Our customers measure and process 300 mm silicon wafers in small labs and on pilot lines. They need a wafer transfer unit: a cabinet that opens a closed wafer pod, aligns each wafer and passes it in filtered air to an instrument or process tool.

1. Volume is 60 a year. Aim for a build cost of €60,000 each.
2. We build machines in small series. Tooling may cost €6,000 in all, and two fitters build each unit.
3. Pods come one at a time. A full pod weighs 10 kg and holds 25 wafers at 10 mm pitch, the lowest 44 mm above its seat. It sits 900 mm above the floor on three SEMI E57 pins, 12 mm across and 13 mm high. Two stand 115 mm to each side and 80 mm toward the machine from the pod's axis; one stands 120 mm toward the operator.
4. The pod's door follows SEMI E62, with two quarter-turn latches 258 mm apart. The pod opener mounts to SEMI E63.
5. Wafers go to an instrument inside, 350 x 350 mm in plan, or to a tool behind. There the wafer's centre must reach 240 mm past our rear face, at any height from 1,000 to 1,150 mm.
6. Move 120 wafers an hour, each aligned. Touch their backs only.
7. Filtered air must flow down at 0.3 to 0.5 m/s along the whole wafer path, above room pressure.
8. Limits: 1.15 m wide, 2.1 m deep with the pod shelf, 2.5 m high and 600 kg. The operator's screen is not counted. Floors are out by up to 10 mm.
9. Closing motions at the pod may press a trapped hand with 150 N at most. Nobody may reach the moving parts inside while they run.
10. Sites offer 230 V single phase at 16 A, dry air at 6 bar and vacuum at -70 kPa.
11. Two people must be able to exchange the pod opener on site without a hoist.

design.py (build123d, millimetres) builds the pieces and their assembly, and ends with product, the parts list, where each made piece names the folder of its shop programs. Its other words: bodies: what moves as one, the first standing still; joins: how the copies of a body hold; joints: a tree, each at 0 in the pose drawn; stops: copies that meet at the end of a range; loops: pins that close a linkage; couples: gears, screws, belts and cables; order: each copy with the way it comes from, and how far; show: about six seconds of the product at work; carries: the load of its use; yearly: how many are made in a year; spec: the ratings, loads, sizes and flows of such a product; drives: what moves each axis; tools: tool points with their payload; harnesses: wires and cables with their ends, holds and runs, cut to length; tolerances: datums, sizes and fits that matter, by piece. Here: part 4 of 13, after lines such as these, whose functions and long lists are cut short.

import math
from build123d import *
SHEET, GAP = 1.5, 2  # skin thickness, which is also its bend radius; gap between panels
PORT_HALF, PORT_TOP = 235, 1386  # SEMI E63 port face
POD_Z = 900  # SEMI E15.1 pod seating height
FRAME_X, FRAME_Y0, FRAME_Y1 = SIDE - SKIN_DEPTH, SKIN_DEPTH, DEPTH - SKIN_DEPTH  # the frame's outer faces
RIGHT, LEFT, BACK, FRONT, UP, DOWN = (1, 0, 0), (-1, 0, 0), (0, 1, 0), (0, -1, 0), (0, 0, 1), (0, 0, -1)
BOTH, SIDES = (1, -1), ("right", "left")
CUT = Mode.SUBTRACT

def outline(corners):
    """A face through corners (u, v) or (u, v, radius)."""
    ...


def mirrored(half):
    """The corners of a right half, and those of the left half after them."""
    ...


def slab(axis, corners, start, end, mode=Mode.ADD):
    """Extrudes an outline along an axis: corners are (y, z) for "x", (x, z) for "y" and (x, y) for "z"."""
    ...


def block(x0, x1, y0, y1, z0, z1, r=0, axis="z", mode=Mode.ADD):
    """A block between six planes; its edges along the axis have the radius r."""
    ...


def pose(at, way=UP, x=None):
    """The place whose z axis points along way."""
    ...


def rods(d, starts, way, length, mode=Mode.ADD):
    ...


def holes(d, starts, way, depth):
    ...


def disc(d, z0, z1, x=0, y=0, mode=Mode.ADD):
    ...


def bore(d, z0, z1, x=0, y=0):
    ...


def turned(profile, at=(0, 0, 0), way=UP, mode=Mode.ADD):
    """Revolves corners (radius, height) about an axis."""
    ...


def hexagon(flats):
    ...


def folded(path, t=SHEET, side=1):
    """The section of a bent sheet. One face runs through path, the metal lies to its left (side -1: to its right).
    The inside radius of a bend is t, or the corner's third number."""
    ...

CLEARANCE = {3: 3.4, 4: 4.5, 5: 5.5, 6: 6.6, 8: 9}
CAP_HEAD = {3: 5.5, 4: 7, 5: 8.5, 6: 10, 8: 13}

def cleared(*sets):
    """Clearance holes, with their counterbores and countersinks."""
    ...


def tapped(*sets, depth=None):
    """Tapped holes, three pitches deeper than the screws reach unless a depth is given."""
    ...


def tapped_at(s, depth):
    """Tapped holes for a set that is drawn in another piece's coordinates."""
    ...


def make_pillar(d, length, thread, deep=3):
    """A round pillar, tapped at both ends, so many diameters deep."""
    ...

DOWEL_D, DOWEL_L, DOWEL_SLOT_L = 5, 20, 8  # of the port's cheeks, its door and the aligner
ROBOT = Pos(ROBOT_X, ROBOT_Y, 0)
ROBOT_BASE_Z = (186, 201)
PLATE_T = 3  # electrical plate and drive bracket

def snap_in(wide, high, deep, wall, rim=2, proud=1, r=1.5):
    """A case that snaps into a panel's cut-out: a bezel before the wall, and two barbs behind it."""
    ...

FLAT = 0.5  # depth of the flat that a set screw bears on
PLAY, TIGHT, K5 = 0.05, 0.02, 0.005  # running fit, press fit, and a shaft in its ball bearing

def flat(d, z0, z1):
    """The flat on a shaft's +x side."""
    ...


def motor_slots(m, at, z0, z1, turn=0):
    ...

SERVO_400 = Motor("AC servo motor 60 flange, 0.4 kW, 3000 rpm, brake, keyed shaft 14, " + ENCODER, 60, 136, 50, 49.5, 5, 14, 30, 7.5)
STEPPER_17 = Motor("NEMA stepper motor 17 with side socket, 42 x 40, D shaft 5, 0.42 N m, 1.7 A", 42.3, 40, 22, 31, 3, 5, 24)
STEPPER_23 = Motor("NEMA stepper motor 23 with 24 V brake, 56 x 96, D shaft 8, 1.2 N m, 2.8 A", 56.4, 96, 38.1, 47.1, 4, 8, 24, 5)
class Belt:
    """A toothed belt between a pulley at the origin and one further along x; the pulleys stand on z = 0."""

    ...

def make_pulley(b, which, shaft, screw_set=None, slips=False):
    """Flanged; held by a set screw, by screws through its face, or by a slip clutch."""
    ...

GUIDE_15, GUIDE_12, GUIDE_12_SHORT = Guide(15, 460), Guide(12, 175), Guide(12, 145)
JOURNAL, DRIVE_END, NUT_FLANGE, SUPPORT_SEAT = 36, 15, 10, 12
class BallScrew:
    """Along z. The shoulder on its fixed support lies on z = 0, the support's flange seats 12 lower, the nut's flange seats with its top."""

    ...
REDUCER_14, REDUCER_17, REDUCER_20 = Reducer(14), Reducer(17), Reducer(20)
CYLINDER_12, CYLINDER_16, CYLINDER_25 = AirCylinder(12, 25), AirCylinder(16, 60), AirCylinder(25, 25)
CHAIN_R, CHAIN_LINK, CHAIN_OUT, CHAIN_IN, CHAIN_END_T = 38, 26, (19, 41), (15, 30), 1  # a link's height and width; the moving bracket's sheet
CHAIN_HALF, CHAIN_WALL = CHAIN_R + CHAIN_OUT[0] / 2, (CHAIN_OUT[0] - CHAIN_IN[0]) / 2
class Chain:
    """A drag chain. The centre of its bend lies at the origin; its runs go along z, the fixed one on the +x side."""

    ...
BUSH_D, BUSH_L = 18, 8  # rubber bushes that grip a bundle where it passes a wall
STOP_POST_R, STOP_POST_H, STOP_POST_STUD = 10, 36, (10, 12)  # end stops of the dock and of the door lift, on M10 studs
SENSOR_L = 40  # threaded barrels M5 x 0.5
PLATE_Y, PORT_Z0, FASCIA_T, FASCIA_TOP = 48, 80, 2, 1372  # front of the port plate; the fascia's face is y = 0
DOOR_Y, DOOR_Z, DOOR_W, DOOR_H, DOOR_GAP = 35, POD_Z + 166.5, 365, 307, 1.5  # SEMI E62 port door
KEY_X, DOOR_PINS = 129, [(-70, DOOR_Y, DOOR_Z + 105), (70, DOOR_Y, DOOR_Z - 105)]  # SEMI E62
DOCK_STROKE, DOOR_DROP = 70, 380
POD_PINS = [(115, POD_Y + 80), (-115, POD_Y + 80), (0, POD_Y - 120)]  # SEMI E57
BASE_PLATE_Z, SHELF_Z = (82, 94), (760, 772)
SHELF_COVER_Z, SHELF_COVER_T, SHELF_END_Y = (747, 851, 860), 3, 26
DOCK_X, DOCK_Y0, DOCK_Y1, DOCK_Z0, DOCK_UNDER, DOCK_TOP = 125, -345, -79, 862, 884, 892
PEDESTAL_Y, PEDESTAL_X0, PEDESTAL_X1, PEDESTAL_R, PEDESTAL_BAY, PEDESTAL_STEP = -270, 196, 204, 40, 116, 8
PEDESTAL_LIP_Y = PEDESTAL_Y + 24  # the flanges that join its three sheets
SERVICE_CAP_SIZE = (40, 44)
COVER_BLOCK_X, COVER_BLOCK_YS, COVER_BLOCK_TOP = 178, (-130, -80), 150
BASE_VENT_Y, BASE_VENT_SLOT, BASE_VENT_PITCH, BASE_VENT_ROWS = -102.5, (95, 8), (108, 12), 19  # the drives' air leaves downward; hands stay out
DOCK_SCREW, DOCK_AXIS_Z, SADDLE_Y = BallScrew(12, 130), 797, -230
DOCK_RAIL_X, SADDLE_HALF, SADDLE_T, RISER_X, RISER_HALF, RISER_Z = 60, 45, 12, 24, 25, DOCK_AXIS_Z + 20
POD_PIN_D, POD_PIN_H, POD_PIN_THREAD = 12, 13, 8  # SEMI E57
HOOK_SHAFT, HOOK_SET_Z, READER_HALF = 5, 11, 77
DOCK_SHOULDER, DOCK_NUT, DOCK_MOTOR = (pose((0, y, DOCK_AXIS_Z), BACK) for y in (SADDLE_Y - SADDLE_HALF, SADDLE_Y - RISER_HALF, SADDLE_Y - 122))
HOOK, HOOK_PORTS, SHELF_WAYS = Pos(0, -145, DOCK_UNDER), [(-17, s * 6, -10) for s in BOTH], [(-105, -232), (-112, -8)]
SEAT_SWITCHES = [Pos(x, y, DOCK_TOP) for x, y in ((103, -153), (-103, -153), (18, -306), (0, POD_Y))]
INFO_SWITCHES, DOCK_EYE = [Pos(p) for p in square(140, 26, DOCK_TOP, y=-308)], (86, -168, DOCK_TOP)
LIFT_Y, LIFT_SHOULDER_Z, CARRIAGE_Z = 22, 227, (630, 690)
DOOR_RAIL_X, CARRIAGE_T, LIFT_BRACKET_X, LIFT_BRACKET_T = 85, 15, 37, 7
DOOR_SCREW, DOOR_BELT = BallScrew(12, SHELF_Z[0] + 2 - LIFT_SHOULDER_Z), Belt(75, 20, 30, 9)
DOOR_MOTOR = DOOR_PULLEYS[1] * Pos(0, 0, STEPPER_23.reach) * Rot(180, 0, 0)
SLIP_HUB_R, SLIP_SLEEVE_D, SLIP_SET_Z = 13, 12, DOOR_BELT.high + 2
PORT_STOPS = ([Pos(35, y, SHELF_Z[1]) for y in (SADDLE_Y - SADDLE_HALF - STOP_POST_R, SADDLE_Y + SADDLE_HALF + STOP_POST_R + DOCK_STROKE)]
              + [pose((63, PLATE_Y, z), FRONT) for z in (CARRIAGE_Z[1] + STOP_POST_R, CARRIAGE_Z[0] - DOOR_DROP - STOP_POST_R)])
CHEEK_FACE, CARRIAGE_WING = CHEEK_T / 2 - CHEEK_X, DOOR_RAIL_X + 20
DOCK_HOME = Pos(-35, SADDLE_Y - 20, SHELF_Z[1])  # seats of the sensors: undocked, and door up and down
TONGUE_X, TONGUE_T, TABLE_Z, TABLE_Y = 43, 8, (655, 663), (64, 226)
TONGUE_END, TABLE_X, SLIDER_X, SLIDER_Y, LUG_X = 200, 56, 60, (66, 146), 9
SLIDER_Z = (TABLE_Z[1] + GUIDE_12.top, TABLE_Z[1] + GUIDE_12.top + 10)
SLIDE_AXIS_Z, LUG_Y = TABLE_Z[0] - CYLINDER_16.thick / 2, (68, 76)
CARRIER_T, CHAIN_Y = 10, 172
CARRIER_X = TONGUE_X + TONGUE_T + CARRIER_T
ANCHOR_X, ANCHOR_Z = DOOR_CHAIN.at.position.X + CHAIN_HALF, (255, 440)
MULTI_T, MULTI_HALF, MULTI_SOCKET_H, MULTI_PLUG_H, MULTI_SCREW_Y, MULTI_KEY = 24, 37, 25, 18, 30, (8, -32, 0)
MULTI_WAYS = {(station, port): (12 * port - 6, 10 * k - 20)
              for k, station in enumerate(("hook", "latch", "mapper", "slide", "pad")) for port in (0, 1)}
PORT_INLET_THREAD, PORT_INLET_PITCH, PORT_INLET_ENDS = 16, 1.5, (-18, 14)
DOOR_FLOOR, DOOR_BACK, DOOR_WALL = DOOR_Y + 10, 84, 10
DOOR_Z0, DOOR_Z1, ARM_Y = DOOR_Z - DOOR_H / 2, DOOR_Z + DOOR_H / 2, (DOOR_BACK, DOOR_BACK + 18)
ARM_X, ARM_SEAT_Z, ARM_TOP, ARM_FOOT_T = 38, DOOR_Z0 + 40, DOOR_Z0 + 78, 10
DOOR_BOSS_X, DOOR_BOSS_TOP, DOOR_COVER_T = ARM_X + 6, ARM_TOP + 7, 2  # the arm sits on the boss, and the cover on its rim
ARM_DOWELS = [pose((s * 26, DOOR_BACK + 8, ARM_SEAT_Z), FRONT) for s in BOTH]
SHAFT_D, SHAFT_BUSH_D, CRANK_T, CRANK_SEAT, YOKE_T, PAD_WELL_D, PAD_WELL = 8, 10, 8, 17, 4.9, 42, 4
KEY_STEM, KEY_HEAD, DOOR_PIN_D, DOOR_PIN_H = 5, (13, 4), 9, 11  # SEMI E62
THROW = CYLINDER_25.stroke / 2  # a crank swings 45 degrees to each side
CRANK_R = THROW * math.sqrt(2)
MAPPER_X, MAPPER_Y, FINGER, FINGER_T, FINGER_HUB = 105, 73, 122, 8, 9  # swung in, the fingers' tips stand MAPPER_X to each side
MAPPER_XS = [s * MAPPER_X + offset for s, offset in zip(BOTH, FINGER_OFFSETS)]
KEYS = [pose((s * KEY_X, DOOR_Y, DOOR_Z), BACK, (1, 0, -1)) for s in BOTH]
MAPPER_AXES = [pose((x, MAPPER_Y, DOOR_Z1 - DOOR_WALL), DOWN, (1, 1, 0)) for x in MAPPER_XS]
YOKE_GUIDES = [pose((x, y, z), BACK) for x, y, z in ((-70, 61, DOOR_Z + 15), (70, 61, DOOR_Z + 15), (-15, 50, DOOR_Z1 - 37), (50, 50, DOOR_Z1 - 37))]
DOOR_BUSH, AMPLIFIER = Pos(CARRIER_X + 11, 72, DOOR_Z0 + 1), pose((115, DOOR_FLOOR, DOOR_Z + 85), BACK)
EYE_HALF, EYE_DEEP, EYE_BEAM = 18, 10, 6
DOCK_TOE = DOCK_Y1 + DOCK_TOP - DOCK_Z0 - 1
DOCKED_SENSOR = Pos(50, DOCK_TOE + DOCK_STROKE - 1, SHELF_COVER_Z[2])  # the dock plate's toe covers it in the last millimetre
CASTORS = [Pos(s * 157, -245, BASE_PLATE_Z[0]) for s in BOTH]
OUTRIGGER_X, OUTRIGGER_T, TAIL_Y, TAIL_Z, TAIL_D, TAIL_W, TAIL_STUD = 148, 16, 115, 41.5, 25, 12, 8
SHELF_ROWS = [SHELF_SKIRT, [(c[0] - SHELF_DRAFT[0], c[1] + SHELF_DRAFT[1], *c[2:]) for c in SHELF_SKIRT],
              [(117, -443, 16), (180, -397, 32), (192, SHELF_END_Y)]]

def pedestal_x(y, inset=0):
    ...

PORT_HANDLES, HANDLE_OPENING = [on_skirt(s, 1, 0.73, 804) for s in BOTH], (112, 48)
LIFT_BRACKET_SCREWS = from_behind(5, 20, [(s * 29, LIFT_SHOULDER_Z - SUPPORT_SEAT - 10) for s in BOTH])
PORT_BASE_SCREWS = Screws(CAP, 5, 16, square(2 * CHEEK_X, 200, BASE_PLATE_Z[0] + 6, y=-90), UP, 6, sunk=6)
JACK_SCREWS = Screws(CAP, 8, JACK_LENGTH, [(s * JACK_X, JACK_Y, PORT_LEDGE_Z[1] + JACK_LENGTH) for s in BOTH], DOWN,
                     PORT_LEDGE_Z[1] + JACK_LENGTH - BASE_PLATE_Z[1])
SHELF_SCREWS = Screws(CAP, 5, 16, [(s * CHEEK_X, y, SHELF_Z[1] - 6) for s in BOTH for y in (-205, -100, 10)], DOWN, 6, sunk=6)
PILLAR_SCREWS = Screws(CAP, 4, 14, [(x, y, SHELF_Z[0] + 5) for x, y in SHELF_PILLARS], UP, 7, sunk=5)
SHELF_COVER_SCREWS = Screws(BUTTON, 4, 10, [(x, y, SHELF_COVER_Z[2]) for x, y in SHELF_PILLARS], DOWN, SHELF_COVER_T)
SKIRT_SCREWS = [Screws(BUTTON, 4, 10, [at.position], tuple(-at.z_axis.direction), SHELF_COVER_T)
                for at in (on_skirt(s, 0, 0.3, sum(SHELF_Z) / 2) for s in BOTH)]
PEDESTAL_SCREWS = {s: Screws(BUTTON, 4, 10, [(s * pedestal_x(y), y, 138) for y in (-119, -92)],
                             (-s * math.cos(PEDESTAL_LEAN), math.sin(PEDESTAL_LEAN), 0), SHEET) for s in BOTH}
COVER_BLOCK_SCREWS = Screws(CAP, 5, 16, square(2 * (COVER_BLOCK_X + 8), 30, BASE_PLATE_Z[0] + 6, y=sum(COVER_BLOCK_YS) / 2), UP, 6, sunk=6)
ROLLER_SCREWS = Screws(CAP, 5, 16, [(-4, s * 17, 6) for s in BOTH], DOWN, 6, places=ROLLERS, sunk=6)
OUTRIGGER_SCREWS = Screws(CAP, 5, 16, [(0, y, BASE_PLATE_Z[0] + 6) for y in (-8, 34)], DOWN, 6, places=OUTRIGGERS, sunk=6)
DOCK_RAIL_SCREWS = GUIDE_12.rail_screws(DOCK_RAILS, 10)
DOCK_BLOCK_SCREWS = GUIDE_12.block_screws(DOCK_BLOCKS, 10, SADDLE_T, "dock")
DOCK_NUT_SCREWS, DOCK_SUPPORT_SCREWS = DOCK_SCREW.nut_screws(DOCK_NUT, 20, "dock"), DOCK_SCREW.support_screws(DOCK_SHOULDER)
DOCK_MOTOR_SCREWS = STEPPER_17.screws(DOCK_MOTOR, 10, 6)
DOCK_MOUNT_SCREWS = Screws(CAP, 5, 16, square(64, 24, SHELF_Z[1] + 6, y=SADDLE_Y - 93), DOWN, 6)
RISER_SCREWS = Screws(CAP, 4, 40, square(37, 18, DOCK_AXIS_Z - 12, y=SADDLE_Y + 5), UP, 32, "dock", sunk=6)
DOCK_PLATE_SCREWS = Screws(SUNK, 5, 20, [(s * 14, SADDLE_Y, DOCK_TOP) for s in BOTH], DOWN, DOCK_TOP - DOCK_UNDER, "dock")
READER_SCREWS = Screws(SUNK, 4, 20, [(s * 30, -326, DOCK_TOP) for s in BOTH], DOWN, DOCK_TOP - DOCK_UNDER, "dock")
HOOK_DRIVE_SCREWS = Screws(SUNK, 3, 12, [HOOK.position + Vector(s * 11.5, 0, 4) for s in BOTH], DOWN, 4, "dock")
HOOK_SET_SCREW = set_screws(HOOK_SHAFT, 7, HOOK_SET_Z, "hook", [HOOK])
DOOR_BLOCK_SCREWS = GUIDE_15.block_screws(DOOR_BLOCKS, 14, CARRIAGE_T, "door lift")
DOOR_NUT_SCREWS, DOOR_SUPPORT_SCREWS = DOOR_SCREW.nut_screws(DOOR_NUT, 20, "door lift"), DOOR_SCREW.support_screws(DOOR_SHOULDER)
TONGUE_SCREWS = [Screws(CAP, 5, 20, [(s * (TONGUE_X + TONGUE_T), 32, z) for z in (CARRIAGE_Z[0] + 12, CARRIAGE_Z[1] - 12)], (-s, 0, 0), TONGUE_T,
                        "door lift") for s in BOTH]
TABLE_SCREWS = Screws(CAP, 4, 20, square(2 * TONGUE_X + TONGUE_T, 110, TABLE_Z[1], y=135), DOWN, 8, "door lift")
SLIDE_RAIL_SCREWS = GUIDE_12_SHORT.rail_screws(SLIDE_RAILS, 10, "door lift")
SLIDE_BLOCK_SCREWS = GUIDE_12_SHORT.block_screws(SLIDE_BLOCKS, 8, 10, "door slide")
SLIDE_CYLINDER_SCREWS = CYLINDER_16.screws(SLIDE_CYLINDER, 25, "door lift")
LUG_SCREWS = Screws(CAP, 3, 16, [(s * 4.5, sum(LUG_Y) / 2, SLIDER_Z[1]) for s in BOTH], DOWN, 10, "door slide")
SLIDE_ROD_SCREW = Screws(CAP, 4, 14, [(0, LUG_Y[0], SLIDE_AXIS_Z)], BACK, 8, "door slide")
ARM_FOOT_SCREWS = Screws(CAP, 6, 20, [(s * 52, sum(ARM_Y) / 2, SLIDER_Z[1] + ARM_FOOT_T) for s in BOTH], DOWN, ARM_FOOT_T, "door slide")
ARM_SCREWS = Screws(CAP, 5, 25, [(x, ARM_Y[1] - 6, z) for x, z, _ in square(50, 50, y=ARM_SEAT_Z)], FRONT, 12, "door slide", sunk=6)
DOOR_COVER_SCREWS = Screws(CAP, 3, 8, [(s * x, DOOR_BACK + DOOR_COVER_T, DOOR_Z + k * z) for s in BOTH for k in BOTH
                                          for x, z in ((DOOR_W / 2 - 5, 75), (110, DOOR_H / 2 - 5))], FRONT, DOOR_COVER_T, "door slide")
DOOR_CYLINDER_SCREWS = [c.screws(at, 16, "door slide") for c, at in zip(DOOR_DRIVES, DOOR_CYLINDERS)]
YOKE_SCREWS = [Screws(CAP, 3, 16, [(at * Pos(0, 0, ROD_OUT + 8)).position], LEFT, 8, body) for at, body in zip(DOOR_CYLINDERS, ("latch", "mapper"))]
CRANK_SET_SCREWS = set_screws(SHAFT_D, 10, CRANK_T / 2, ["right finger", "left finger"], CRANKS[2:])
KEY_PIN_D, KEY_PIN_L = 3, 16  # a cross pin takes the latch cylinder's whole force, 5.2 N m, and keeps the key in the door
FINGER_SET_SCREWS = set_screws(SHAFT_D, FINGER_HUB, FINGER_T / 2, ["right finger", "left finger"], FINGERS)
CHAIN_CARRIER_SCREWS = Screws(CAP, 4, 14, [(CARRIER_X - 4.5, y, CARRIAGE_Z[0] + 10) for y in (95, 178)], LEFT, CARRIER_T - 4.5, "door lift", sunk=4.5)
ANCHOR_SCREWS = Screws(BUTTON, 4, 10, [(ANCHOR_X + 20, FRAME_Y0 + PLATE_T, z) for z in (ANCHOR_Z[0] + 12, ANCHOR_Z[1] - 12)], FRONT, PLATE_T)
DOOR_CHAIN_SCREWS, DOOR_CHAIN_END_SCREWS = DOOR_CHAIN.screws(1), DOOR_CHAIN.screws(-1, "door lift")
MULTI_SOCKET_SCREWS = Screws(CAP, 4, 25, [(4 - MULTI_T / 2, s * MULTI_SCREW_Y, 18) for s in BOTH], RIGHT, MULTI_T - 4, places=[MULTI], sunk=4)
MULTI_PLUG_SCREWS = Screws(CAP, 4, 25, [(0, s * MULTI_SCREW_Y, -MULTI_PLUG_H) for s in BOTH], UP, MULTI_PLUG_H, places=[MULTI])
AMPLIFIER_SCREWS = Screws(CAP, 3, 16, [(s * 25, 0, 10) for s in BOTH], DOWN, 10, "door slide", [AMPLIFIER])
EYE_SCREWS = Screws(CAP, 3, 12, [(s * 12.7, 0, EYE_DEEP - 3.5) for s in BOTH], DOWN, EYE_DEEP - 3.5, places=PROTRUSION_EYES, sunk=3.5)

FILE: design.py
def make_port_base():
    with BuildPart() as base:
        slab("z", mirrored([(192, PEDESTAL_Y + 13, 30), (198, PLATE_Y)]), *BASE_PLATE_Z)
        with BuildSketch(Plane.XY.offset(BASE_PLATE_Z[1])):
            with Locations((0, BASE_VENT_Y)):
                with GridLocations(*BASE_VENT_PITCH, 2, BASE_VENT_ROWS):
                    SlotOverall(*BASE_VENT_SLOT)
        extrude(amount=BASE_PLATE_Z[0] - BASE_PLATE_Z[1], mode=CUT)
        for s in BOTH:
            block(s * PEDESTAL_BAY - 7, s * PEDESTAL_BAY + 7, PEDESTAL_Y, PEDESTAL_LIP_Y + 2, *BASE_PLATE_Z, 6.5, mode=CUT)
        cleared(PORT_BASE_SCREWS, COVER_BLOCK_SCREWS)
        holes(8, [at.position for at in CASTORS], UP, 12)
        tapped(JACK_SCREWS)
        holes(CLEARANCE[5], [at.position for at in ROLLER_SCREWS.places + OUTRIGGER_SCREWS.places], DOWN, 6)
        holes(CAP_HEAD[5] + 1, [at.position for at in ROLLER_SCREWS.places + OUTRIGGER_SCREWS.places], UP, 6)
    return base.part


def make_cover_block(s):
    inner, outer = [(s * COVER_BLOCK_X, y) for y in COVER_BLOCK_YS], [(s * pedestal_x(y, SHEET), y) for y in COVER_BLOCK_YS]
    with BuildPart() as lug:
        slab("z", [inner[0], *outer, inner[1]], BASE_PLATE_Z[1], COVER_BLOCK_TOP)
        tapped(PEDESTAL_SCREWS[s], COVER_BLOCK_SCREWS)
    return lug.part


def make_pedestal_cover(s):
    path = [(PEDESTAL_BAY, PEDESTAL_LIP_Y), (PEDESTAL_BAY, PEDESTAL_Y), (PEDESTAL_X0, PEDESTAL_Y, PEDESTAL_R), (pedestal_x(PLATE_Y - 1), PLATE_Y - 1)]
    with BuildPart() as cover:
        slab("z", folded([(s * p[0], *p[1:]) for p in path], side=s), PORT_Z0, SHELF_Z[0] - 1)
        cleared(PEDESTAL_SCREWS[s])
    return cover.part


def make_pedestal_front():
    (_, y, z), (wide, high) = SERVICE_CAP.position, SERVICE_CAP_SIZE
    with BuildPart() as front:
        slab("z", folded(mirrored([(PEDESTAL_BAY, PEDESTAL_LIP_Y), (PEDESTAL_BAY, y)]), side=-1), PORT_Z0, SHELF_Z[0] - 1)
        block(-wide / 2, wide / 2, y, y + SHEET, z - high / 2, z + high / 2, 7, "y", CUT)
    return front.part


SERVICE_CAP = pose((0, PEDESTAL_Y + PEDESTAL_STEP, 235), FRONT)


def make_service_cap():
    with BuildPart() as cap:
        snap_in(*SERVICE_CAP_SIZE, 8, SHEET, 2.5, 1, 8)
        block(-17, 17, -19, 19, -8, -1, 6, mode=CUT)
    return cap.part


CASTOR_AXLE, ROLLER_AXLE, TAIL_AXLE = Pos(0, -8, -35), Pos(0, 0, -33), Pos(2 + TAIL_W / 2, 0, 0)


def make_castor():
    _, y, z = CASTOR_AXLE.position
    with BuildPart() as fork:
        turned([(0, -12), (15, -12), (15, -5), (7, -5), (7, 0), (4, 0), (4, 11), (0, 11)])
        slab("x", [(13, -11), (-14, -11), (y - 8, z - 6, 6), (y + 6, z - 6, 6)], -11, 11)
        block(-9, 9, -30, 30, -60, -14, mode=CUT)
        rods(5, [(-12.5, y, z)], RIGHT, 25)
    return fork.part


def make_wheel(d, axle, x0, x1):
    with BuildPart() as wheel:
        turned([((axle + PLAY) / 2, x0), (d / 2, x0, 3), (d / 2, x1, 3), ((axle + PLAY) / 2, x1)], way=RIGHT)
    return wheel.part


def make_roller_wheel():
    """Two wheels on one axle, either side of the block's ear."""
    with BuildPart() as wheels:
        turned([(0, -14), (20, -14, 2), (20, 2, 2), (6, 2), (6, 30), (20, 30, 2), (20, 46, 2), (0, 46)], way=RIGHT)
    return wheels.part


def make_roller_block():
    z = ROLLER_AXLE.position.Z
    with BuildPart() as ear:
        block(-14, 16, -25, 25, -11, 0, 4)
        slab("x", [(-16, -5), (16, -5), (14, z - 14, 13), (-14, z - 14, 13)], 2 + PLAY, 30 - PLAY)
        holes(12 + PLAY, [(0, 0, z)], RIGHT, 30)
        tapped(ROLLER_SCREWS, depth=11)
    return ear.part


def make_outrigger():
    """Reaches under the frame's base tube, and carries a tail roller behind the port's centre of mass"""
    seat, nose, root, tail = BASE_PLATE_Z[0], -20, PLATE_Y - 2, TAIL_Y + 10
    with BuildPart() as outrigger:
        slab("x", [(nose, seat), (nose, seat - 20, 5), (nose + 30, TAIL_Z - 3.5, 10), (tail, TAIL_Z - 9.5, 8), (tail, TAIL_Z + 10.5, 8),
                   (root, TAIL_Z + 14.5, 10), (root, seat)], -OUTRIGGER_T / 2, OUTRIGGER_T / 2)
        holes(TAIL_STUD, [(-OUTRIGGER_T / 2, TAIL_Y, TAIL_Z)], RIGHT, OUTRIGGER_T)
        tapped(OUTRIGGER_SCREWS)
    return outrigger.part


def make_tail_roller_stud():
    r, collar = TAIL_STUD / 2, 6.5
    inner, outer = (TAIL_AXLE.position.X - s * (TAIL_W / 2 + PLAY) for s in BOTH)
    with BuildPart() as stud:
        turned([(0, -12), (r, -12), (r, 0), (collar, 0), (collar, inner), (r, inner), (r, outer), (collar, outer), (collar, outer + 2),
                (0, outer + 2)], way=RIGHT)
        slab("x", hexagon(4), outer - 2, outer + 2, CUT)
    return stud.part


def make_shelf_plate():
    thick = SHELF_Z[1] - SHELF_Z[0]
    with BuildPart() as shelf:
        slab("z", mirrored([(125, -453, 18), (191.5, -404.8, 38), (204, PLATE_Y)]), *SHELF_Z)
        bore(19, *SHELF_Z, y=LIFT_Y)
        bore(22, SHELF_Z[0] + 2, SHELF_Z[1], y=LIFT_Y)  # the lift screw's tail bearing
        for d, spot in zip((38, 18), SHELF_WAYS):  # leads and hoses
            bore(d, *SHELF_Z, *spot)
        cleared(SHELF_SCREWS, PILLAR_SCREWS)
        tapped(DOCK_RAIL_SCREWS, DOCK_MOUNT_SCREWS, depth=thick)
        tapped(*SKIRT_SCREWS)
        holes(5, [DOCK_HOME.position], DOWN, thick)
        holes(STOP_POST_STUD[0], [at.position for at in PORT_STOPS[:2]], DOWN, thick)
        tie_holes("Shelf plate", thick)
    return shelf.part


def make_shelf_pillar():
    return make_pillar(12, SHELF_COVER_Z[2] - SHELF_COVER_T - SHELF_Z[1], PILLAR_SCREWS.d)


def shelf_form(t, mode=Mode.ADD):
    """The cover's outside, or what lies t under it; it runs on past the rear edge, which is trimmed."""
    sections = []
    for (front, corner, rear), z, drop in zip(SHELF_ROWS, SHELF_COVER_Z, (0, 0.4, 1)):
        inset, run = t * (0.4 if drop == 1 else 1), (rear[0] - corner[0]) / (rear[1] - corner[1])
        beyond = 20 + (SHELF_COVER_Z[2] - z) / 10
        half = [(front[0] - inset / 3, front[1] + inset, front[2] - inset), (corner[0] - inset, corner[1] + inset / 2, corner[2] - inset),
                (rear[0] - inset + beyond * run, rear[1] + beyond + inset / 2)]
        sections.append(outline(mirrored(half)).moved(Pos(0, 0, z - drop * t)))
    return loft(sections, ruled=True, mode=mode)


def make_shelf_shell():
    with BuildPart() as shell:
        shelf_form(0)
        shelf_form(SHELF_COVER_T, CUT)
        block(-PORT_HALF, PORT_HALF, SHELF_END_Y, 100, 0, POD_Z, mode=CUT)
    return shell.part


def make_shelf_cover():
    top, shell = SHELF_COVER_Z[2], make_shelf_shell()
    with BuildPart() as cover:
        add(shell)
        with Locations(*PORT_HANDLES):
            Box(*HANDLE_OPENING, 4 * SHELF_COVER_T, mode=CUT)
        for at, wide, high in ((LABEL_WINDOW, 138, 46), (LOAD_KEY, 26, 22)):
            with Locations(at):
                Box(wide, high, 4 * SHELF_COVER_T, mode=CUT)
        block(-50, 27, SADDLE_Y - 38, SADDLE_Y + 28 + DOCK_STROKE, top - 5, top, 5, mode=CUT)  # slot for the riser and its leads
        holes(5.2, [DOCKED_SENSOR.position], DOWN, 5)  # eye of the docked sensor
        cleared(SHELF_COVER_SCREWS, *SKIRT_SCREWS)
    return cover.part


LABEL_WINDOW, LOAD_KEY = Pos(0, -416, SHELF_COVER_Z[2]), Pos(150, -390, SHELF_COVER_Z[2])


def make_docked_sensor():
    """A nut under the shelf cover draws its rim down."""
    with BuildPart() as sensor:
        turned([(0, -SENSOR_L), (2.5, -SENSOR_L), (2.5, 0), (3.75, 0), (3.75, 1, 0.5), (0, 1)])
    return sensor.part


def make_flush_unit(wide, high, deep):
    with BuildPart() as unit:
        snap_in(wide, high, deep, SHELF_COVER_T)
    return unit.part


def make_port_handle():
    with BuildPart() as handle:
        snap_in(*HANDLE_OPENING, 30, SHELF_COVER_T, 7, 3, 4)
        block(-51, 51, -18, 18, -28, 3, 4, mode=CUT)
    return handle.part


# ---------------------------------------------------------------------------------------------------------------- dock
DOCK_SLIP = 0.08  # N m: the dock pushes with 115 N at most, which a trapped hand bears


def make_dock_coupling():
    """A friction clutch with a clamp hub at each end."""
    with BuildPart() as coupling:
        turned([(2.5, 11), (10, 11), (10, 17), (13, 17), (13, 28), (12, 28), (12, 29), (13, 29), (13, 33), (10, 33), (10, 39), (4, 39), (4, 25),
                (2.5, 25)])
    return coupling.part


def make_dock_motor_mount():
    y0, y1, z0, z1 = DOCK_MOTOR.position.Y, DOCK_SHOULDER.position.Y - SUPPORT_SEAT, SHELF_Z[1], DOCK_AXIS_Z + 24
    foot_x, body_x, foot, motor_wall, support_wall = 40, 24, z0 + DOCK_MOUNT_SCREWS.grip, DOCK_MOTOR_SCREWS.grip, 14
    with BuildPart() as mount:
        slab("y", mirrored([(foot_x, z0), (foot_x, foot), (body_x, foot), (body_x, z1)]), y0, y1)
        block(-foot_x, foot_x, y0 + motor_wall, y1 - support_wall, foot, z1, mode=CUT)
        for s in BOTH:  # the foot ends ahead of the dock's stop post
            block(s * body_x, s * (foot_x + 10), y1 - 10, y1 + 10, z0, foot, 5, mode=CUT)
        holes(STEPPER_17.pilot + 0.1, [DOCK_MOTOR.position], BACK, motor_wall)
        holes(DOCK_SCREW.pilot, [(0, y1, DOCK_AXIS_Z)], FRONT, support_wall)
        cleared(DOCK_MOTOR_SCREWS, DOCK_MOUNT_SCREWS)
        tapped(DOCK_SUPPORT_SCREWS, depth=support_wall)
    return mount.part

def make_dock_saddle():
    seat, wing = SHELF_Z[1] + GUIDE_12.top, DOCK_RAIL_X + 16
    half = [(RISER_X, -RISER_HALF, 3), (RISER_X, -SADDLE_HALF, 0), (wing, -SADDLE_HALF, 3), (wing, SADDLE_HALF, 3), (RISER_X, SADDLE_HALF, 0),
            (RISER_X, RISER_HALF, 3)]
    # the left wing is cut back, so that it covers the undocked sensor only in the last millimetre
    notch, flag = 7 - DOCK_HOME.position.X, DOCK_HOME.position.Y - SADDLE_Y - 1
    left = [(RISER_X, -RISER_HALF, 0), (RISER_X, flag, 3), (notch, flag, 3), (notch, -SADDLE_HALF, 0), *half[2:]]
    with BuildPart() as saddle:
        slab("z", [(s * x, SADDLE_Y + y, r) for s, side in ((1, half), (-1, left[::-1])) for x, y, r in side], seat, seat + SADDLE_T)
        block(-RISER_X, RISER_X, SADDLE_Y - RISER_HALF, SADDLE_Y + RISER_HALF, DOCK_AXIS_Z - 18, RISER_Z)
        holes(DOCK_SCREW.nut, [DOCK_NUT.position], BACK, RISER_HALF + SADDLE_HALF)
        cleared(DOCK_BLOCK_SCREWS, RISER_SCREWS)
        tapped(DOCK_NUT_SCREWS)
    return saddle.part


def make_dock_riser():
    with BuildPart() as riser:
        block(-RISER_X, RISER_X, SADDLE_Y - RISER_HALF, SADDLE_Y + RISER_HALF, RISER_Z, DOCK_UNDER, 4)
        tapped(RISER_SCREWS, DOCK_PLATE_SCREWS)
    return riser.part


def make_dock_plate():
    thick, y, toe = DOCK_TOP - DOCK_UNDER, HOOK.position.Y, DOCK_TOE
    wall, well_x, well_y = 4, 17, 22
    with BuildPart() as plate:
        slab("y", mirrored([(DOCK_X, DOCK_Z0), (DOCK_X, DOCK_TOP - 6), (DOCK_X - 2, DOCK_TOP)]), DOCK_Y0, toe)
        slab("x", [(DOCK_Y1, DOCK_TOP), (toe, DOCK_Z0 + 1), (toe, DOCK_TOP)], -DOCK_X, DOCK_X, CUT)
        block(wall - DOCK_X, DOCK_X - wall, DOCK_Y0 + wall, DOCK_Y1 - wall, DOCK_Z0, DOCK_UNDER, 8, mode=CUT)
        block(-READER_HALF - 1, READER_HALF + 1, DOCK_Y0, DOCK_Y0 + 10, DOCK_Z0, DOCK_UNDER, mode=CUT)  # the tag reader looks out here
        block(-well_x, well_x, y - well_y, y + well_y, DOCK_UNDER + HOOK_DRIVE_SCREWS.grip, DOCK_TOP, 8, mode=CUT)  # the hook's well
        bore(9, DOCK_UNDER, DOCK_TOP, 0, y)
        holes(8, [(x, y, DOCK_TOP) for x, y in POD_PINS] + [at.position for at in SEAT_SWITCHES], DOWN, thick)
        holes(5, [at.position for at in INFO_SWITCHES] + [DOCK_EYE], DOWN, thick)
        cleared(DOCK_PLATE_SCREWS, READER_SCREWS, HOOK_DRIVE_SCREWS)
    return plate.part


def make_pod_pin():
    """SEMI E57 kinematic pin; shims under its collar set its height."""
    seat, stud, pin, collar = DOCK_TOP - POD_Z, POD_PIN_THREAD / 2, POD_PIN_D / 2, 7.5
    tip, neck = seat - 10, stud - 0.9
    with BuildPart() as pod_pin:
        turned([(0, tip), (stud - 0.8, tip), (stud, tip + 0.8), (stud, seat - 2), (neck, seat - 2), (neck, seat), (collar, seat), (collar, 0),
                (pin, 0), (pin, POD_PIN_H, pin - 0.1), (0, POD_PIN_H)])
        for s in BOTH:  # spanner flats
            block(s * (collar - 1), s * 9, -9, 9, seat + 2, 0, mode=CUT)
    return pod_pin.part


def make_plunger_switch(d, high):
    with BuildPart() as switch:
        turned([(0, -16), (d / 2, -16), (d / 2, 0), (0.7 * d, 0), (0.7 * d, 1.5), (0.3 * d, 1.5), (0.3 * d, high, 0.25 * d), (0, high)])
    return switch.part


def make_tag_reader():
    with BuildPart() as reader:
        slab("z", mirrored([(READER_HALF, DOCK_Y0), (READER_HALF, -330), (45, -330), (45, -319), (12, -319), (12, -330)]), DOCK_Z0, DOCK_UNDER)
        tapped(READER_SCREWS, depth=14)
        holes(3, [(s * 25, DOCK_Y0, DOCK_UNDER - 4) for s in BOTH], BACK, 2)  # its two lamps
    return reader.part


def make_hook_actuator():
    with BuildPart() as case:
        disc(30, -20, 0)
        block(HOOK_PORTS[0][0], 0, -11.5, 11.5, -16, -4)
        holes(5, HOOK_PORTS, RIGHT, 4)
        bore(HOOK_SHAFT + PLAY, -15, 0)
        holes(3, [(s * 11.5, 0, 0) for s in BOTH], DOWN, 9)
    return case.part


def make_hook_actuator_shaft():
    with BuildPart() as shaft:
        disc(HOOK_SHAFT, -15, 15)
        flat(HOOK_SHAFT, 6, 15)
    return shaft.part


def make_hook():
    """Its head passes the slot in the pod's base, and turns over the ledges."""
    stem, head, foot, neck, top = 7, 16, 4.5, 19, 25
    with BuildPart() as hook:
        turned([(0, foot), (stem, foot), (stem, neck), (head, neck + 1.5), (head, top - 2), (head - 2, top), (0, top)])
        block(-stem, stem, -2 * head, 2 * head, 0, top, mode=Mode.INTERSECT)
        bore(HOOK_SHAFT, 0, neck - 1)
        holes(HOOK_SET_SCREW.d, [(0, 0, HOOK_SET_Z)], RIGHT, stem)
    return hook.part


# ----------------------------------------------------------------------------------------------------- door lift, slide
def make_lift_bracket():
    top, (_, motor_y, motor_z) = LIFT_SHOULDER_Z - SUPPORT_SEAT, DOOR_MOTOR.position
    under, step, front = motor_z - LIFT_BRACKET_T, LIFT_Y - 32, motor_y - 32
    with BuildPart() as bracket:
        slab("x", [(PLATE_Y, under), (PLATE_Y, top), (step, top), (step, motor_z), (front, motor_z), (front, under)], -LIFT_BRACKET_X, LIFT_BRACKET_X)
        bore(DOOR_SCREW.pilot, 0, top, y=LIFT_Y)
        motor_slots(STEPPER_23, DOOR_MOTOR, under, motor_z, 90)
        tapped(LIFT_BRACKET_SCREWS, DOOR_SUPPORT_SCREWS)
    return bracket.part


def make_door_motor_pulley():
    """The toothed ring slips on the hub's sleeve, between friction faces that a nut and disc springs press together."""
    toothed = make_pulley(DOOR_BELT, 1, SLIP_SLEEVE_D, slips=True)
    r, sleeve, high = SLIP_HUB_R, SLIP_SLEEVE_D / 2, DOOR_BELT.high
    with BuildPart() as hub:
        turned([(0, -12), (sleeve, -12), (sleeve, -5), (r - 2, -5), (r - 2, -2), (r, -2), (r, 0), (sleeve, 0), (sleeve, high), (r, high),
                (r, high + 6), (0, high + 6)])
        slab("z", hexagon(17), -10, -5)
        add(toothed)
        bore(STEPPER_23.shaft, -12, high + 6)
        holes(3, [(0, 0, SLIP_SET_Z)], RIGHT, r)
    return hub.part


def make_door_carriage():
    seat, wing = PLATE_Y - GUIDE_15.top, CARRIAGE_WING
    with BuildPart() as carriage:
        slab("z", mirrored([(wing, seat - CARRIAGE_T, 3), (wing, seat), (TONGUE_X, seat), (TONGUE_X, PLATE_Y - 4)]), *CARRIAGE_Z)
        bore(DOOR_SCREW.nut, *CARRIAGE_Z, y=LIFT_Y)
        cleared(DOOR_BLOCK_SCREWS)
        tapped(DOOR_NUT_SCREWS, *TONGUE_SCREWS)
    return carriage.part


def make_tongue():
    seat, (z0, z1) = PLATE_Y - GUIDE_15.top, CARRIAGE_Z
    with BuildPart() as tongue:
        slab("x", [(seat, z0), (TONGUE_END, z0, 5), (TONGUE_END, TABLE_Z[0]), (FRAME_Y0, TABLE_Z[0], 3.5), (FRAME_Y0, z1, 5), (seat, z1)],
             TONGUE_X, TONGUE_X + TONGUE_T)
        cleared(TONGUE_SCREWS[0])
        tapped(TABLE_SCREWS, CHAIN_CARRIER_SCREWS)
    return tongue.part


def make_chain_carrier():
    """Hangs on the right tongue."""
    front, rear, top = CHAIN_Y - 24, CHAIN_Y + 24, TABLE_Z[0] - 1
    with BuildPart() as carrier:
        slab("x", [(85, top, 3), (85, CARRIAGE_Z[0] - 5, 5), (front, 570, 10), (rear, 570, 5), (rear, top, 3)], CARRIER_X - CARRIER_T, CARRIER_X)
        cleared(CHAIN_CARRIER_SCREWS)
        tapped(DOOR_CHAIN_END_SCREWS, depth=CARRIER_T)
    return carrier.part


def make_chain_anchor():
    with BuildPart() as anchor:
        slab("z", folded([(ANCHOR_X, CHAIN_Y + 24), (ANCHOR_X, FRAME_Y0), (ANCHOR_X + 32, FRAME_Y0)], PLATE_T), *ANCHOR_Z)
        cleared(ANCHOR_SCREWS)
        tapped(DOOR_CHAIN_SCREWS)
        tapped_at(MULTI_SOCKET_SCREWS, PLATE_T)
    return anchor.part


def multi_ways(z):
    return [(x, y, z) for x, y in MULTI_WAYS.values()]


def make_hose_socket():
    with BuildPart() as socket:
        block(-MULTI_T / 2, MULTI_T / 2, -MULTI_HALF, MULTI_HALF, 0, MULTI_SOCKET_H, 2)
        holes(5, [*multi_ways(0), MULTI_KEY], UP, 7)
        holes(4, multi_ways(MULTI_SOCKET_H), DOWN, 12)
        holes(2.5, multi_ways(0), UP, MULTI_SOCKET_H)
        cleared(MULTI_SOCKET_SCREWS)
        tapped(MULTI_PLUG_SCREWS)
    return socket.part


def make_hose_plug():
    """Its ten sealed nipples go in one way only, for a key stands beside them."""
    with BuildPart() as plug:
        block(-MULTI_T / 2, MULTI_T / 2, -MULTI_HALF, MULTI_HALF, -MULTI_PLUG_H, 0, 2)
        rods(5, [*multi_ways(0), MULTI_KEY], UP, 6)
        holes(4, multi_ways(-MULTI_PLUG_H), UP, 12)
        holes(2.5, multi_ways(-MULTI_PLUG_H), UP, MULTI_PLUG_H + 6)
        cleared(MULTI_PLUG_SCREWS)
    return plug.part


def make_port_inlet():
    """An M12 panel connector (IEC 61076-2-101)."""
    r, (back, mouth) = PORT_INLET_THREAD / 2, PORT_INLET_ENDS
    with BuildPart() as inlet:
        turned([(0, back), (r, back), (r, 0), (6, 0), (6, mouth), (4.2, mouth), (4.2, mouth - 9), (0, mouth - 9)])
        slab("z", hexagon(19), 0, 4)
    return inlet.part


def make_slide_table():
    with BuildPart() as table:
        block(-TABLE_X, TABLE_X, *TABLE_Y, *TABLE_Z, 4)
        block(-LUG_X - 2, LUG_X + 2, 0, LUG_Y[1] + CYLINDER_16.stroke + 4, *TABLE_Z, 4, mode=CUT)
        cleared(TABLE_SCREWS)
        tapped(SLIDE_RAIL_SCREWS, SLIDE_CYLINDER_SCREWS, depth=8)
    return table.part


def make_slider():
    with BuildPart() as slider:
        block(-SLIDER_X, SLIDER_X, *SLIDER_Y, *SLIDER_Z, 4)
        cleared(SLIDE_BLOCK_SCREWS, LUG_SCREWS)
        tapped(ARM_FOOT_SCREWS)
    return slider.part


def make_slide_lug():
    with BuildPart() as lug:
        block(-LUG_X, LUG_X, *LUG_Y, SLIDE_AXIS_Z - 8, SLIDER_Z[0])
        cleared(SLIDE_ROD_SCREW)
        tapped(LUG_SCREWS)
    return lug.part


def make_door_arm():
    foot = SLIDER_Z[1]
    with BuildPart() as arm:
        slab("y", mirrored([(SLIDER_X, foot), (SLIDER_X, foot + ARM_FOOT_T), (ARM_X, foot + ARM_FOOT_T, 6), (ARM_X, ARM_TOP, 8)]), *ARM_Y)
        cleared(ARM_SCREWS, ARM_FOOT_SCREWS)
        holes(DOWEL_D, [(at.position.X, ARM_Y[0], ARM_SEAT_Z) for at in ARM_DOWELS], BACK, ARM_Y[1] - ARM_Y[0])
    return arm.part


# ---------------------------------------------------------------------------------------------------------------- door
def make_port_door():
    w, inside = DOOR_W / 2, DOOR_W / 2 - DOOR_WALL
    with BuildPart() as door:
        block(-w, w, DOOR_Y, DOOR_BACK, DOOR_Z0, DOOR_Z1, 14, "y")
        slab("y", mirrored([(DOOR_BOSS_X, DOOR_BOSS_TOP, 10), (DOOR_BOSS_X, DOOR_Z0 + DOOR_WALL, 9), (inside, DOOR_Z0 + DOOR_WALL, 9),
                            (inside, DOOR_Z1 - DOOR_WALL, 9)]), DOOR_FLOOR, DOOR_BACK, CUT)
        rods(22, [at.position for at in KEYS], BACK, CRANK_SEAT - PLAY)
        for at in YOKE_GUIDES:
            rods(14, [at.position], FRONT, at.position.Y - DOOR_FLOOR)
        holes(5, [at.position for at in YOKE_GUIDES], FRONT, 11)
        holes(14.5, [at.position for at in KEYS], BACK, 4)
        holes(SHAFT_BUSH_D, [at.position for at in KEYS], BACK, CRANK_SEAT)
        holes(SHAFT_BUSH_D, [at.position for at in MAPPER_AXES], UP, DOOR_WALL)
        holes(PAD_WELL_D, DOOR_PINS, BACK, PAD_WELL)
        holes(6, DOOR_PINS, BACK, DOOR_FLOOR - DOOR_Y)
        holes(BUSH_D, [DOOR_BUSH.position - UP], UP, DOOR_WALL)
        holes(DOWEL_D, [at.position for at in ARM_DOWELS], FRONT, DOWEL_L + 2)
        tapped(ARM_SCREWS, DOOR_COVER_SCREWS, *DOOR_CYLINDER_SCREWS)
        tapped_at(AMPLIFIER_SCREWS, 7.5)
    return door.part


def make_door_cover():
    """Notched round the arm: it comes off backward while the door stays bolted and aligned."""
    w, notch = DOOR_W / 2, ARM_X + 1
    with BuildPart() as cover:
        slab("y", mirrored([(notch, ARM_TOP + 1, 9), (notch, DOOR_Z0, 2), (w, DOOR_Z0, 14), (w, DOOR_Z1, 14)]), DOOR_BACK, DOOR_BACK + DOOR_COVER_T)
        cleared(DOOR_COVER_SCREWS)
    return cover.part


def make_door_pin():
    """SEMI E62 registration pin. Vacuum reaches the pad through its bore and a cross hole."""
    r, seat, back = DOOR_PIN_D / 2, -PAD_WELL, DOOR_Y - DOOR_FLOOR
    nipple, neck, collar = back - 8, seat - 1.5, (seat + 1.2, seat + 2.5)
    with BuildPart() as pin:
        turned([(0, nipple), (1.5, nipple), (1.5, back), (2.4, back), (3, back + 0.6), (3, neck), (2.3, neck), (2.3, seat), (r, seat),
                (r, collar[0]), (8, collar[0]), (8, collar[1]), (r, collar[1]), (r, DOOR_PIN_H, 3), (0, DOOR_PIN_H)])
        bore(1.8, nipple, 1)
        holes(1.5, [(-r - 0.5, 0, -0.3)], RIGHT, DOOR_PIN_D + 1)
    return pin.part


def make_suction_pad():
    with BuildPart() as pad:
        turned([(4.35, -4), (14, -4), (19, 0), (18, 0.5), (13, -2.8), (4.35, -2.8)])
    return pad.part


def make_door_bush():
    with BuildPart() as bush:
        turned([(4.02, PLAY - 1.5), (7, PLAY - 1.5), (7, 0), (5, 0), (5, 9.8), (4.02, 9.8)])
    return bush.part


def make_latch_key():
    """SEMI E62 latch key."""
    (long, wide), stem, shaft, neck, end = KEY_HEAD, KEY_STEM / 2, SHAFT_D / 2, -6, CRANK_SEAT + CRANK_T
    with BuildPart() as key:
        disc(long, neck - 3, neck)
        with Locations(Rot(0, 0, 45)):
            Box(long + 1, wide, 20, mode=Mode.INTERSECT)
        turned([(0, neck), (stem, neck), (stem, 0.5), (long / 2, 0.5), (long / 2, 2.5), (shaft, 2.5), (shaft, end - 0.5), (shaft - 0.5, end),
                (0, end)])
        holes(KEY_PIN_D, [(0, -SHAFT_D, CRANK_SEAT + CRANK_T / 2)], BACK, 2 * SHAFT_D)
    return key.part


def make_crank():
    """Pinned on a latch key; on a mapper's hollow shaft it takes a set screw."""
    hub, tip, pin = 10, -CRANK_R - 5, 5
    with BuildPart() as crank:
        slab("z", [(hub, -hub - 1, 8), (hub, hub + 1, 8), (tip, 4.5, 4), (tip, -4.5, 4)], PLAY, CRANK_T)
        disc(pin - PLAY, CRANK_T, CRANK_T + 5.5, -CRANK_R)
        bore(SHAFT_D, 0, CRANK_T)
        holes(KEY_PIN_D, [(0, -2 * hub, CRANK_T / 2)], BACK, 4 * hub)
        holes(CRANK_SET_SCREWS.d, [(0, 0, CRANK_T / 2)], RIGHT, hub)
    return crank.part


def guide_slots(guides):
    for at in guides:
        x, y, z = at.position
        block(x - 2 * THROW - 4, x + 4, y - 1, y + 5, z - 3.02, z + 3.02, 3, "y", CUT)


def tee(x0, x1, tip, root, y0, y1):
    """A tab from the height root to the height tip, with the cutter's radius where it joins."""
    into = root + math.copysign(1, root - tip)
    slab("y", [(x0 - 4, into), (x0 - 4, root), (x0, root, 3.5), (x0, tip), (x1, tip), (x1, root, 3.5), (x1 + 4, root), (x1 + 4, into)], y0, y1)


def make_latch_yoke():
    (_, y, z), (ear, ear_y, ear_z) = YOKE_GUIDES[0].position, YOKE_SCREWS[0].seats[0]
    with BuildPart() as yoke:
        block(-KEY_X - THROW - 10, KEY_X - THROW + 10, y, y + YOKE_T, z - 12, z + 12, 3, "y")
        block(ear - 8, ear, ear_y - 6, y + YOKE_T, z, ear_z + 6)
        tee(ear - 8, ear, ear_z + 6, z + 12, y, y + YOKE_T)
        for s in BOTH:
            x = s * KEY_X - THROW
            block(x - 2.5, x + 2.5, y, y + 5, DOOR_Z + THROW - 3.5, DOOR_Z + CRANK_R + 3.5, 2.4, "y", CUT)
        guide_slots(YOKE_GUIDES[:2])
        cleared(YOKE_SCREWS[0])
    return yoke.part


def make_mapper_yoke():
    (_, y, z), (ear, ear_y, ear_z), top = YOKE_GUIDES[2].position, YOKE_SCREWS[1].seats[0], DOOR_Z1 - DOOR_WALL - 9
    with BuildPart() as yoke:
        block(MAPPER_XS[1] - THROW - 10, MAPPER_XS[0] - THROW + 10, y - 2, y + 18, top - 5, top)
        for x0, x1, foot, back in ((-52, 56, z - 9, y + YOKE_T), (ear - 8, ear, ear_z - 6, ear_y + 6)):
            tee(x0, x1, foot, top - 5, y, back)
        tee(ear - 8, ear, ear_z - 6, z - 9, y, y + YOKE_T)
        for axis in MAPPER_XS:
            x = axis - THROW
            block(x - 2.5, x + 2.5, MAPPER_Y - CRANK_R - 3.5, MAPPER_Y - THROW + 3.5, top - 5, top, 2.4, mode=CUT)
        guide_slots(YOKE_GUIDES[2:])
        cleared(YOKE_SCREWS[1])
    return yoke.part


def make_mapper_shaft():
    top = -DOOR_WALL - 1.5 - FINGER_T
    with BuildPart() as shaft:
        disc(SHAFT_D, top, CRANK_T)
        bore(3.5, top, CRANK_T)  # the beam head's leads
        flat(SHAFT_D, 0.5, CRANK_T)
        with Locations(Rot(0, 0, 45) * Pos(SHAFT_D - FLAT, 0, top)):
            Box(SHAFT_D, SHAFT_D, 2 * FINGER_T - 1, mode=CUT)
    return shaft.part


def make_mapper_finger(offset=0):
    hub, h, tip = FINGER_HUB, FINGER_T / 2, -FINGER - FINGER_T / 2
    if offset:
        out, back = [(-3, hub, 6), (2 - offset, offset + h, 10)], [(-1 - offset, offset - h, 6), (-hub, h, 6), (-hub, -hub, 8)]
    else:
        out, back = [(-12, hub, 10), (-30, h, 10)], [(-30, -h, 10), (-12, -hub, 10)]
    with BuildPart() as finger:
        slab("z", [(hub, -hub, 8), (hub, hub, 8), *out, (tip, offset + h, 2), (tip, offset - h, 2), *back], 0, FINGER_T)
        bore(SHAFT_D, 0, FINGER_T)
        holes(FINGER_SET_SCREWS.d, [(0, 0, h)], RIGHT, hub + 1)
        holes(3, [(-FINGER, offset - h, h)], BACK, FINGER_T)  # the head of the light beam
    return finger.part


def make_beam_head():
    with BuildPart() as head:
        turned([(0, 0), (1.49, 0, 0.5), (1.49, 8), (0, 8)])
    return head.part


def make_beam_amplifier():
    with BuildPart() as amplifier:
        block(-35, 35, -16, 16, 0, AMPLIFIER_SCREWS.grip, 2)
        cleared(AMPLIFIER_SCREWS)
    return amplifier.part


def make_protrusion_eye():
    """Looks along y."""
    with BuildPart() as eye:
        block(-EYE_HALF, EYE_HALF, -6, 14, 0, EYE_DEEP, 1.5)
        holes(4, [(0, 14, EYE_BEAM)], FRONT, 0.5)
        cleared(EYE_SCREWS)
    return eye.part


# ======================================================================================================================
# Robot: lift, shoulder, elbow and wrist. Plans are from the column's axis, or from a link's own joint; heights from the floor.
# ======================================================================================================================
# The robot's own ranges; within them its controller keeps elbow, blade and wafer off the enclosure
LIFT_RANGE, SHOULDER_RANGE, ELBOW_RANGE, WRIST_RANGE = (-26, 307), (-165, 165), (-295, 15), (-280, 160)
BODY_X, BODY_Y, BODY_MID, ROBOT_TOP_Z, EAR_W = 138.5, 142.5, 18, (680, 692), 36
SPINE_Y, SPINE_X = (120, 145), 70
CARRIER_Y = (SPINE_Y[0] - GUIDE_15.top - 12, SPINE_Y[0] - GUIDE_15.top)
CARRIER_Z, CARRIER_HALF, COLUMN_FOOT_Z, RIB_X, RIB_T = (237, 363), 92, (255, 275), 83, 10
COLUMN_BORE, COLUMN_CIRCLE, HEAD_Z, HEAD_BORE = 132, 140, (700, 712, 730), 124
DRUM_Z, DRUM_D, DRUM_BORE, DRUM_CIRCLE = (HEAD_Z[1] + REDUCER_20.out_z, 792, 806, 824), (166, 160, 150), 116, 128
LINK, HAND = 330, 400  # joint to joint; wrist to the wafer's centre, which reaches 270 behind the rear skin on the middle line
VACUUM_PORT_X = HAND - 200  # the middle of the blade's clamp
UPPER_R, UPPER_Z = (80, 50), (DRUM_Z[3], 830, 877, 883)  # underside, floor, rim and lid
FORE_R, FORE_Z = (50, 43), (UPPER_Z[3] + REDUCER_17.out_z, 908, 949, 955)
LINK_WALL, SEAT_X = 8, LINK - 75  # the lid ends and the reducer's seat begins at SEAT_X
HAND_Z, HAND_T, HAND_HALF, TONGUE_H = FORE_Z[3] + REDUCER_14.out_z, 8, 30, 11
BLADE_Z, BLADE_T, BLADE_W, FORK_W, CLAMP_T = 961, 3, 125, 72, 2
PAD_RIM_D, PAD_RIM_H = (20, 17), 0.4
WAFER_Z = BLADE_Z + PAD_RIM_H
SHOULDER_ANGLE, FORE_ANGLE, HAND_ANGLE = 144, 287, 122

LIFT_SCREW, LIFT_BELT = BallScrew(16, 470), Belt(90, 30, 30, 9)
SHOULDER_BELT, ELBOW_BELT, WRIST_BELT = Belt(59, 40, 20, 9), Belt(228, 40, 20, 9), Belt(100, 32, 16, 6)
LIFT_SHOULDER = Pos(-108, 35, ROBOT_BASE_Z[1] + SUPPORT_SEAT) * Rot(0, 0, -90)
LIFT_NUT = LIFT_SHOULDER * Pos(0, 0, COLUMN_FOOT_Z[0] - LIFT_SHOULDER.position.Z)
LIFT_PULLEYS = [LIFT_SHOULDER * Pos(x, 0, -JOURNAL - DRIVE_END) for x in (0, LIFT_BELT.centres)]
LIFT_MOTOR = LIFT_PULLEYS[1] * Pos(0, 0, SERVO_400.reach) * Rot(180, 0, 0)
LIFT_RAILS = [pose((s * 45, SPINE_Y[0], 441), FRONT, UP) for s in BOTH]
LIFT_BLOCKS = [pose((s * 45, SPINE_Y[0], z), FRONT, nipple) for s in BOTH for z, nipple in ((268, DOWN), (332, UP))]
ROBOT_STOPS = [pose((0, CARRIER_Y[0] + 4, z), way) for z, way in ((ROBOT_BASE_Z[1], UP), (ROBOT_TOP_Z[0], DOWN))]
LIMIT_LEAD = 2  # a limit switch trips this far before its buffer: 4 below the height at which the blade enters under the lowest wafer
ROBOT_LIMITS = [pose((0, SPINE_Y[0], edge + end + s * LIMIT_LEAD), FRONT) for s, edge, end in zip(BOTH, CARRIER_Z, LIFT_RANGE)]
LIFT_CHAIN = Chain(Pos(116.5, -58, 267) * Rot(0, 0, -90), 193, 33, LIFT_RANGE[1] - LIFT_RANGE[0])
CHAIN_POST_Y, CHAIN_ARM_Y = LIFT_CHAIN.at.position.Y - CHAIN_HALF, LIFT_CHAIN.at.position.Y + CHAIN_HALF + CHAIN_END_T
CHAIN_TIE_Z = 336
ROBOT_FAN, ROBOT_FAN_SIDE, ROBOT_FAN_T = Pos(0, 30, ROBOT_BASE_Z[1]), 80, 15  # draws air in at the arm's gaps, and wear dust out under the base
COLUMN_BUSH = Rot(0, 0, -16) * pose((COLUMN_BORE / 2, 0, 358), RIGHT)
ROBOT_PILLARS = [(s * 70, -108) for s in BOTH]
ROBOT_COVERS = [ROBOT * Pos(0, BODY_MID, 0) * Rot(0, 0, turn) for turn in (0, 180)]

UPPER = ROBOT * Rot(0, 0, SHOULDER_ANGLE)
FORE = Pos((UPPER * Pos(LINK, 0, 0)).position) * Rot(0, 0, FORE_ANGLE)
WRIST = Pos((FORE * Pos(LINK, 0, 0)).position) * Rot(0, 0, HAND_ANGLE)
SHOULDER_UNIT, ELBOW_UNIT, WRIST_UNIT = Pos(0, 0, HEAD_Z[1]), Pos(LINK, 0, UPPER_Z[3]) * Rot(0, 0, 180), Pos(LINK, 0, FORE_Z[3]) * Rot(0, 0, 180)
SHOULDER_PULLEYS, ELBOW_PULLEYS, WRIST_PULLEYS = (
    [unit * Pos(x, 0, r.in_z - b.high) for x in (0, b.centres)]
    for unit, r, b in ((SHOULDER_UNIT, REDUCER_20, SHOULDER_BELT), (ELBOW_UNIT, REDUCER_17, ELBOW_BELT), (WRIST_UNIT, REDUCER_14, WRIST_BELT)))
MOTOR_PILLAR, MOTOR_PLATE_T = 39, 6
SHOULDER_MOTOR = Pos(SHOULDER_BELT.centres, 0, HEAD_Z[0] - MOTOR_PILLAR - MOTOR_PLATE_T)
ELBOW_MOTOR = Pos(LINK - ELBOW_BELT.centres, 0, UPPER_Z[0]) * Rot(0, 0, 180)
WRIST_PLATE_Z = (924, 927)
WRIST_MOTOR = Pos(LINK - WRIST_BELT.centres, 0, WRIST_PLATE_Z[1]) * Rot(0, 180, 0)
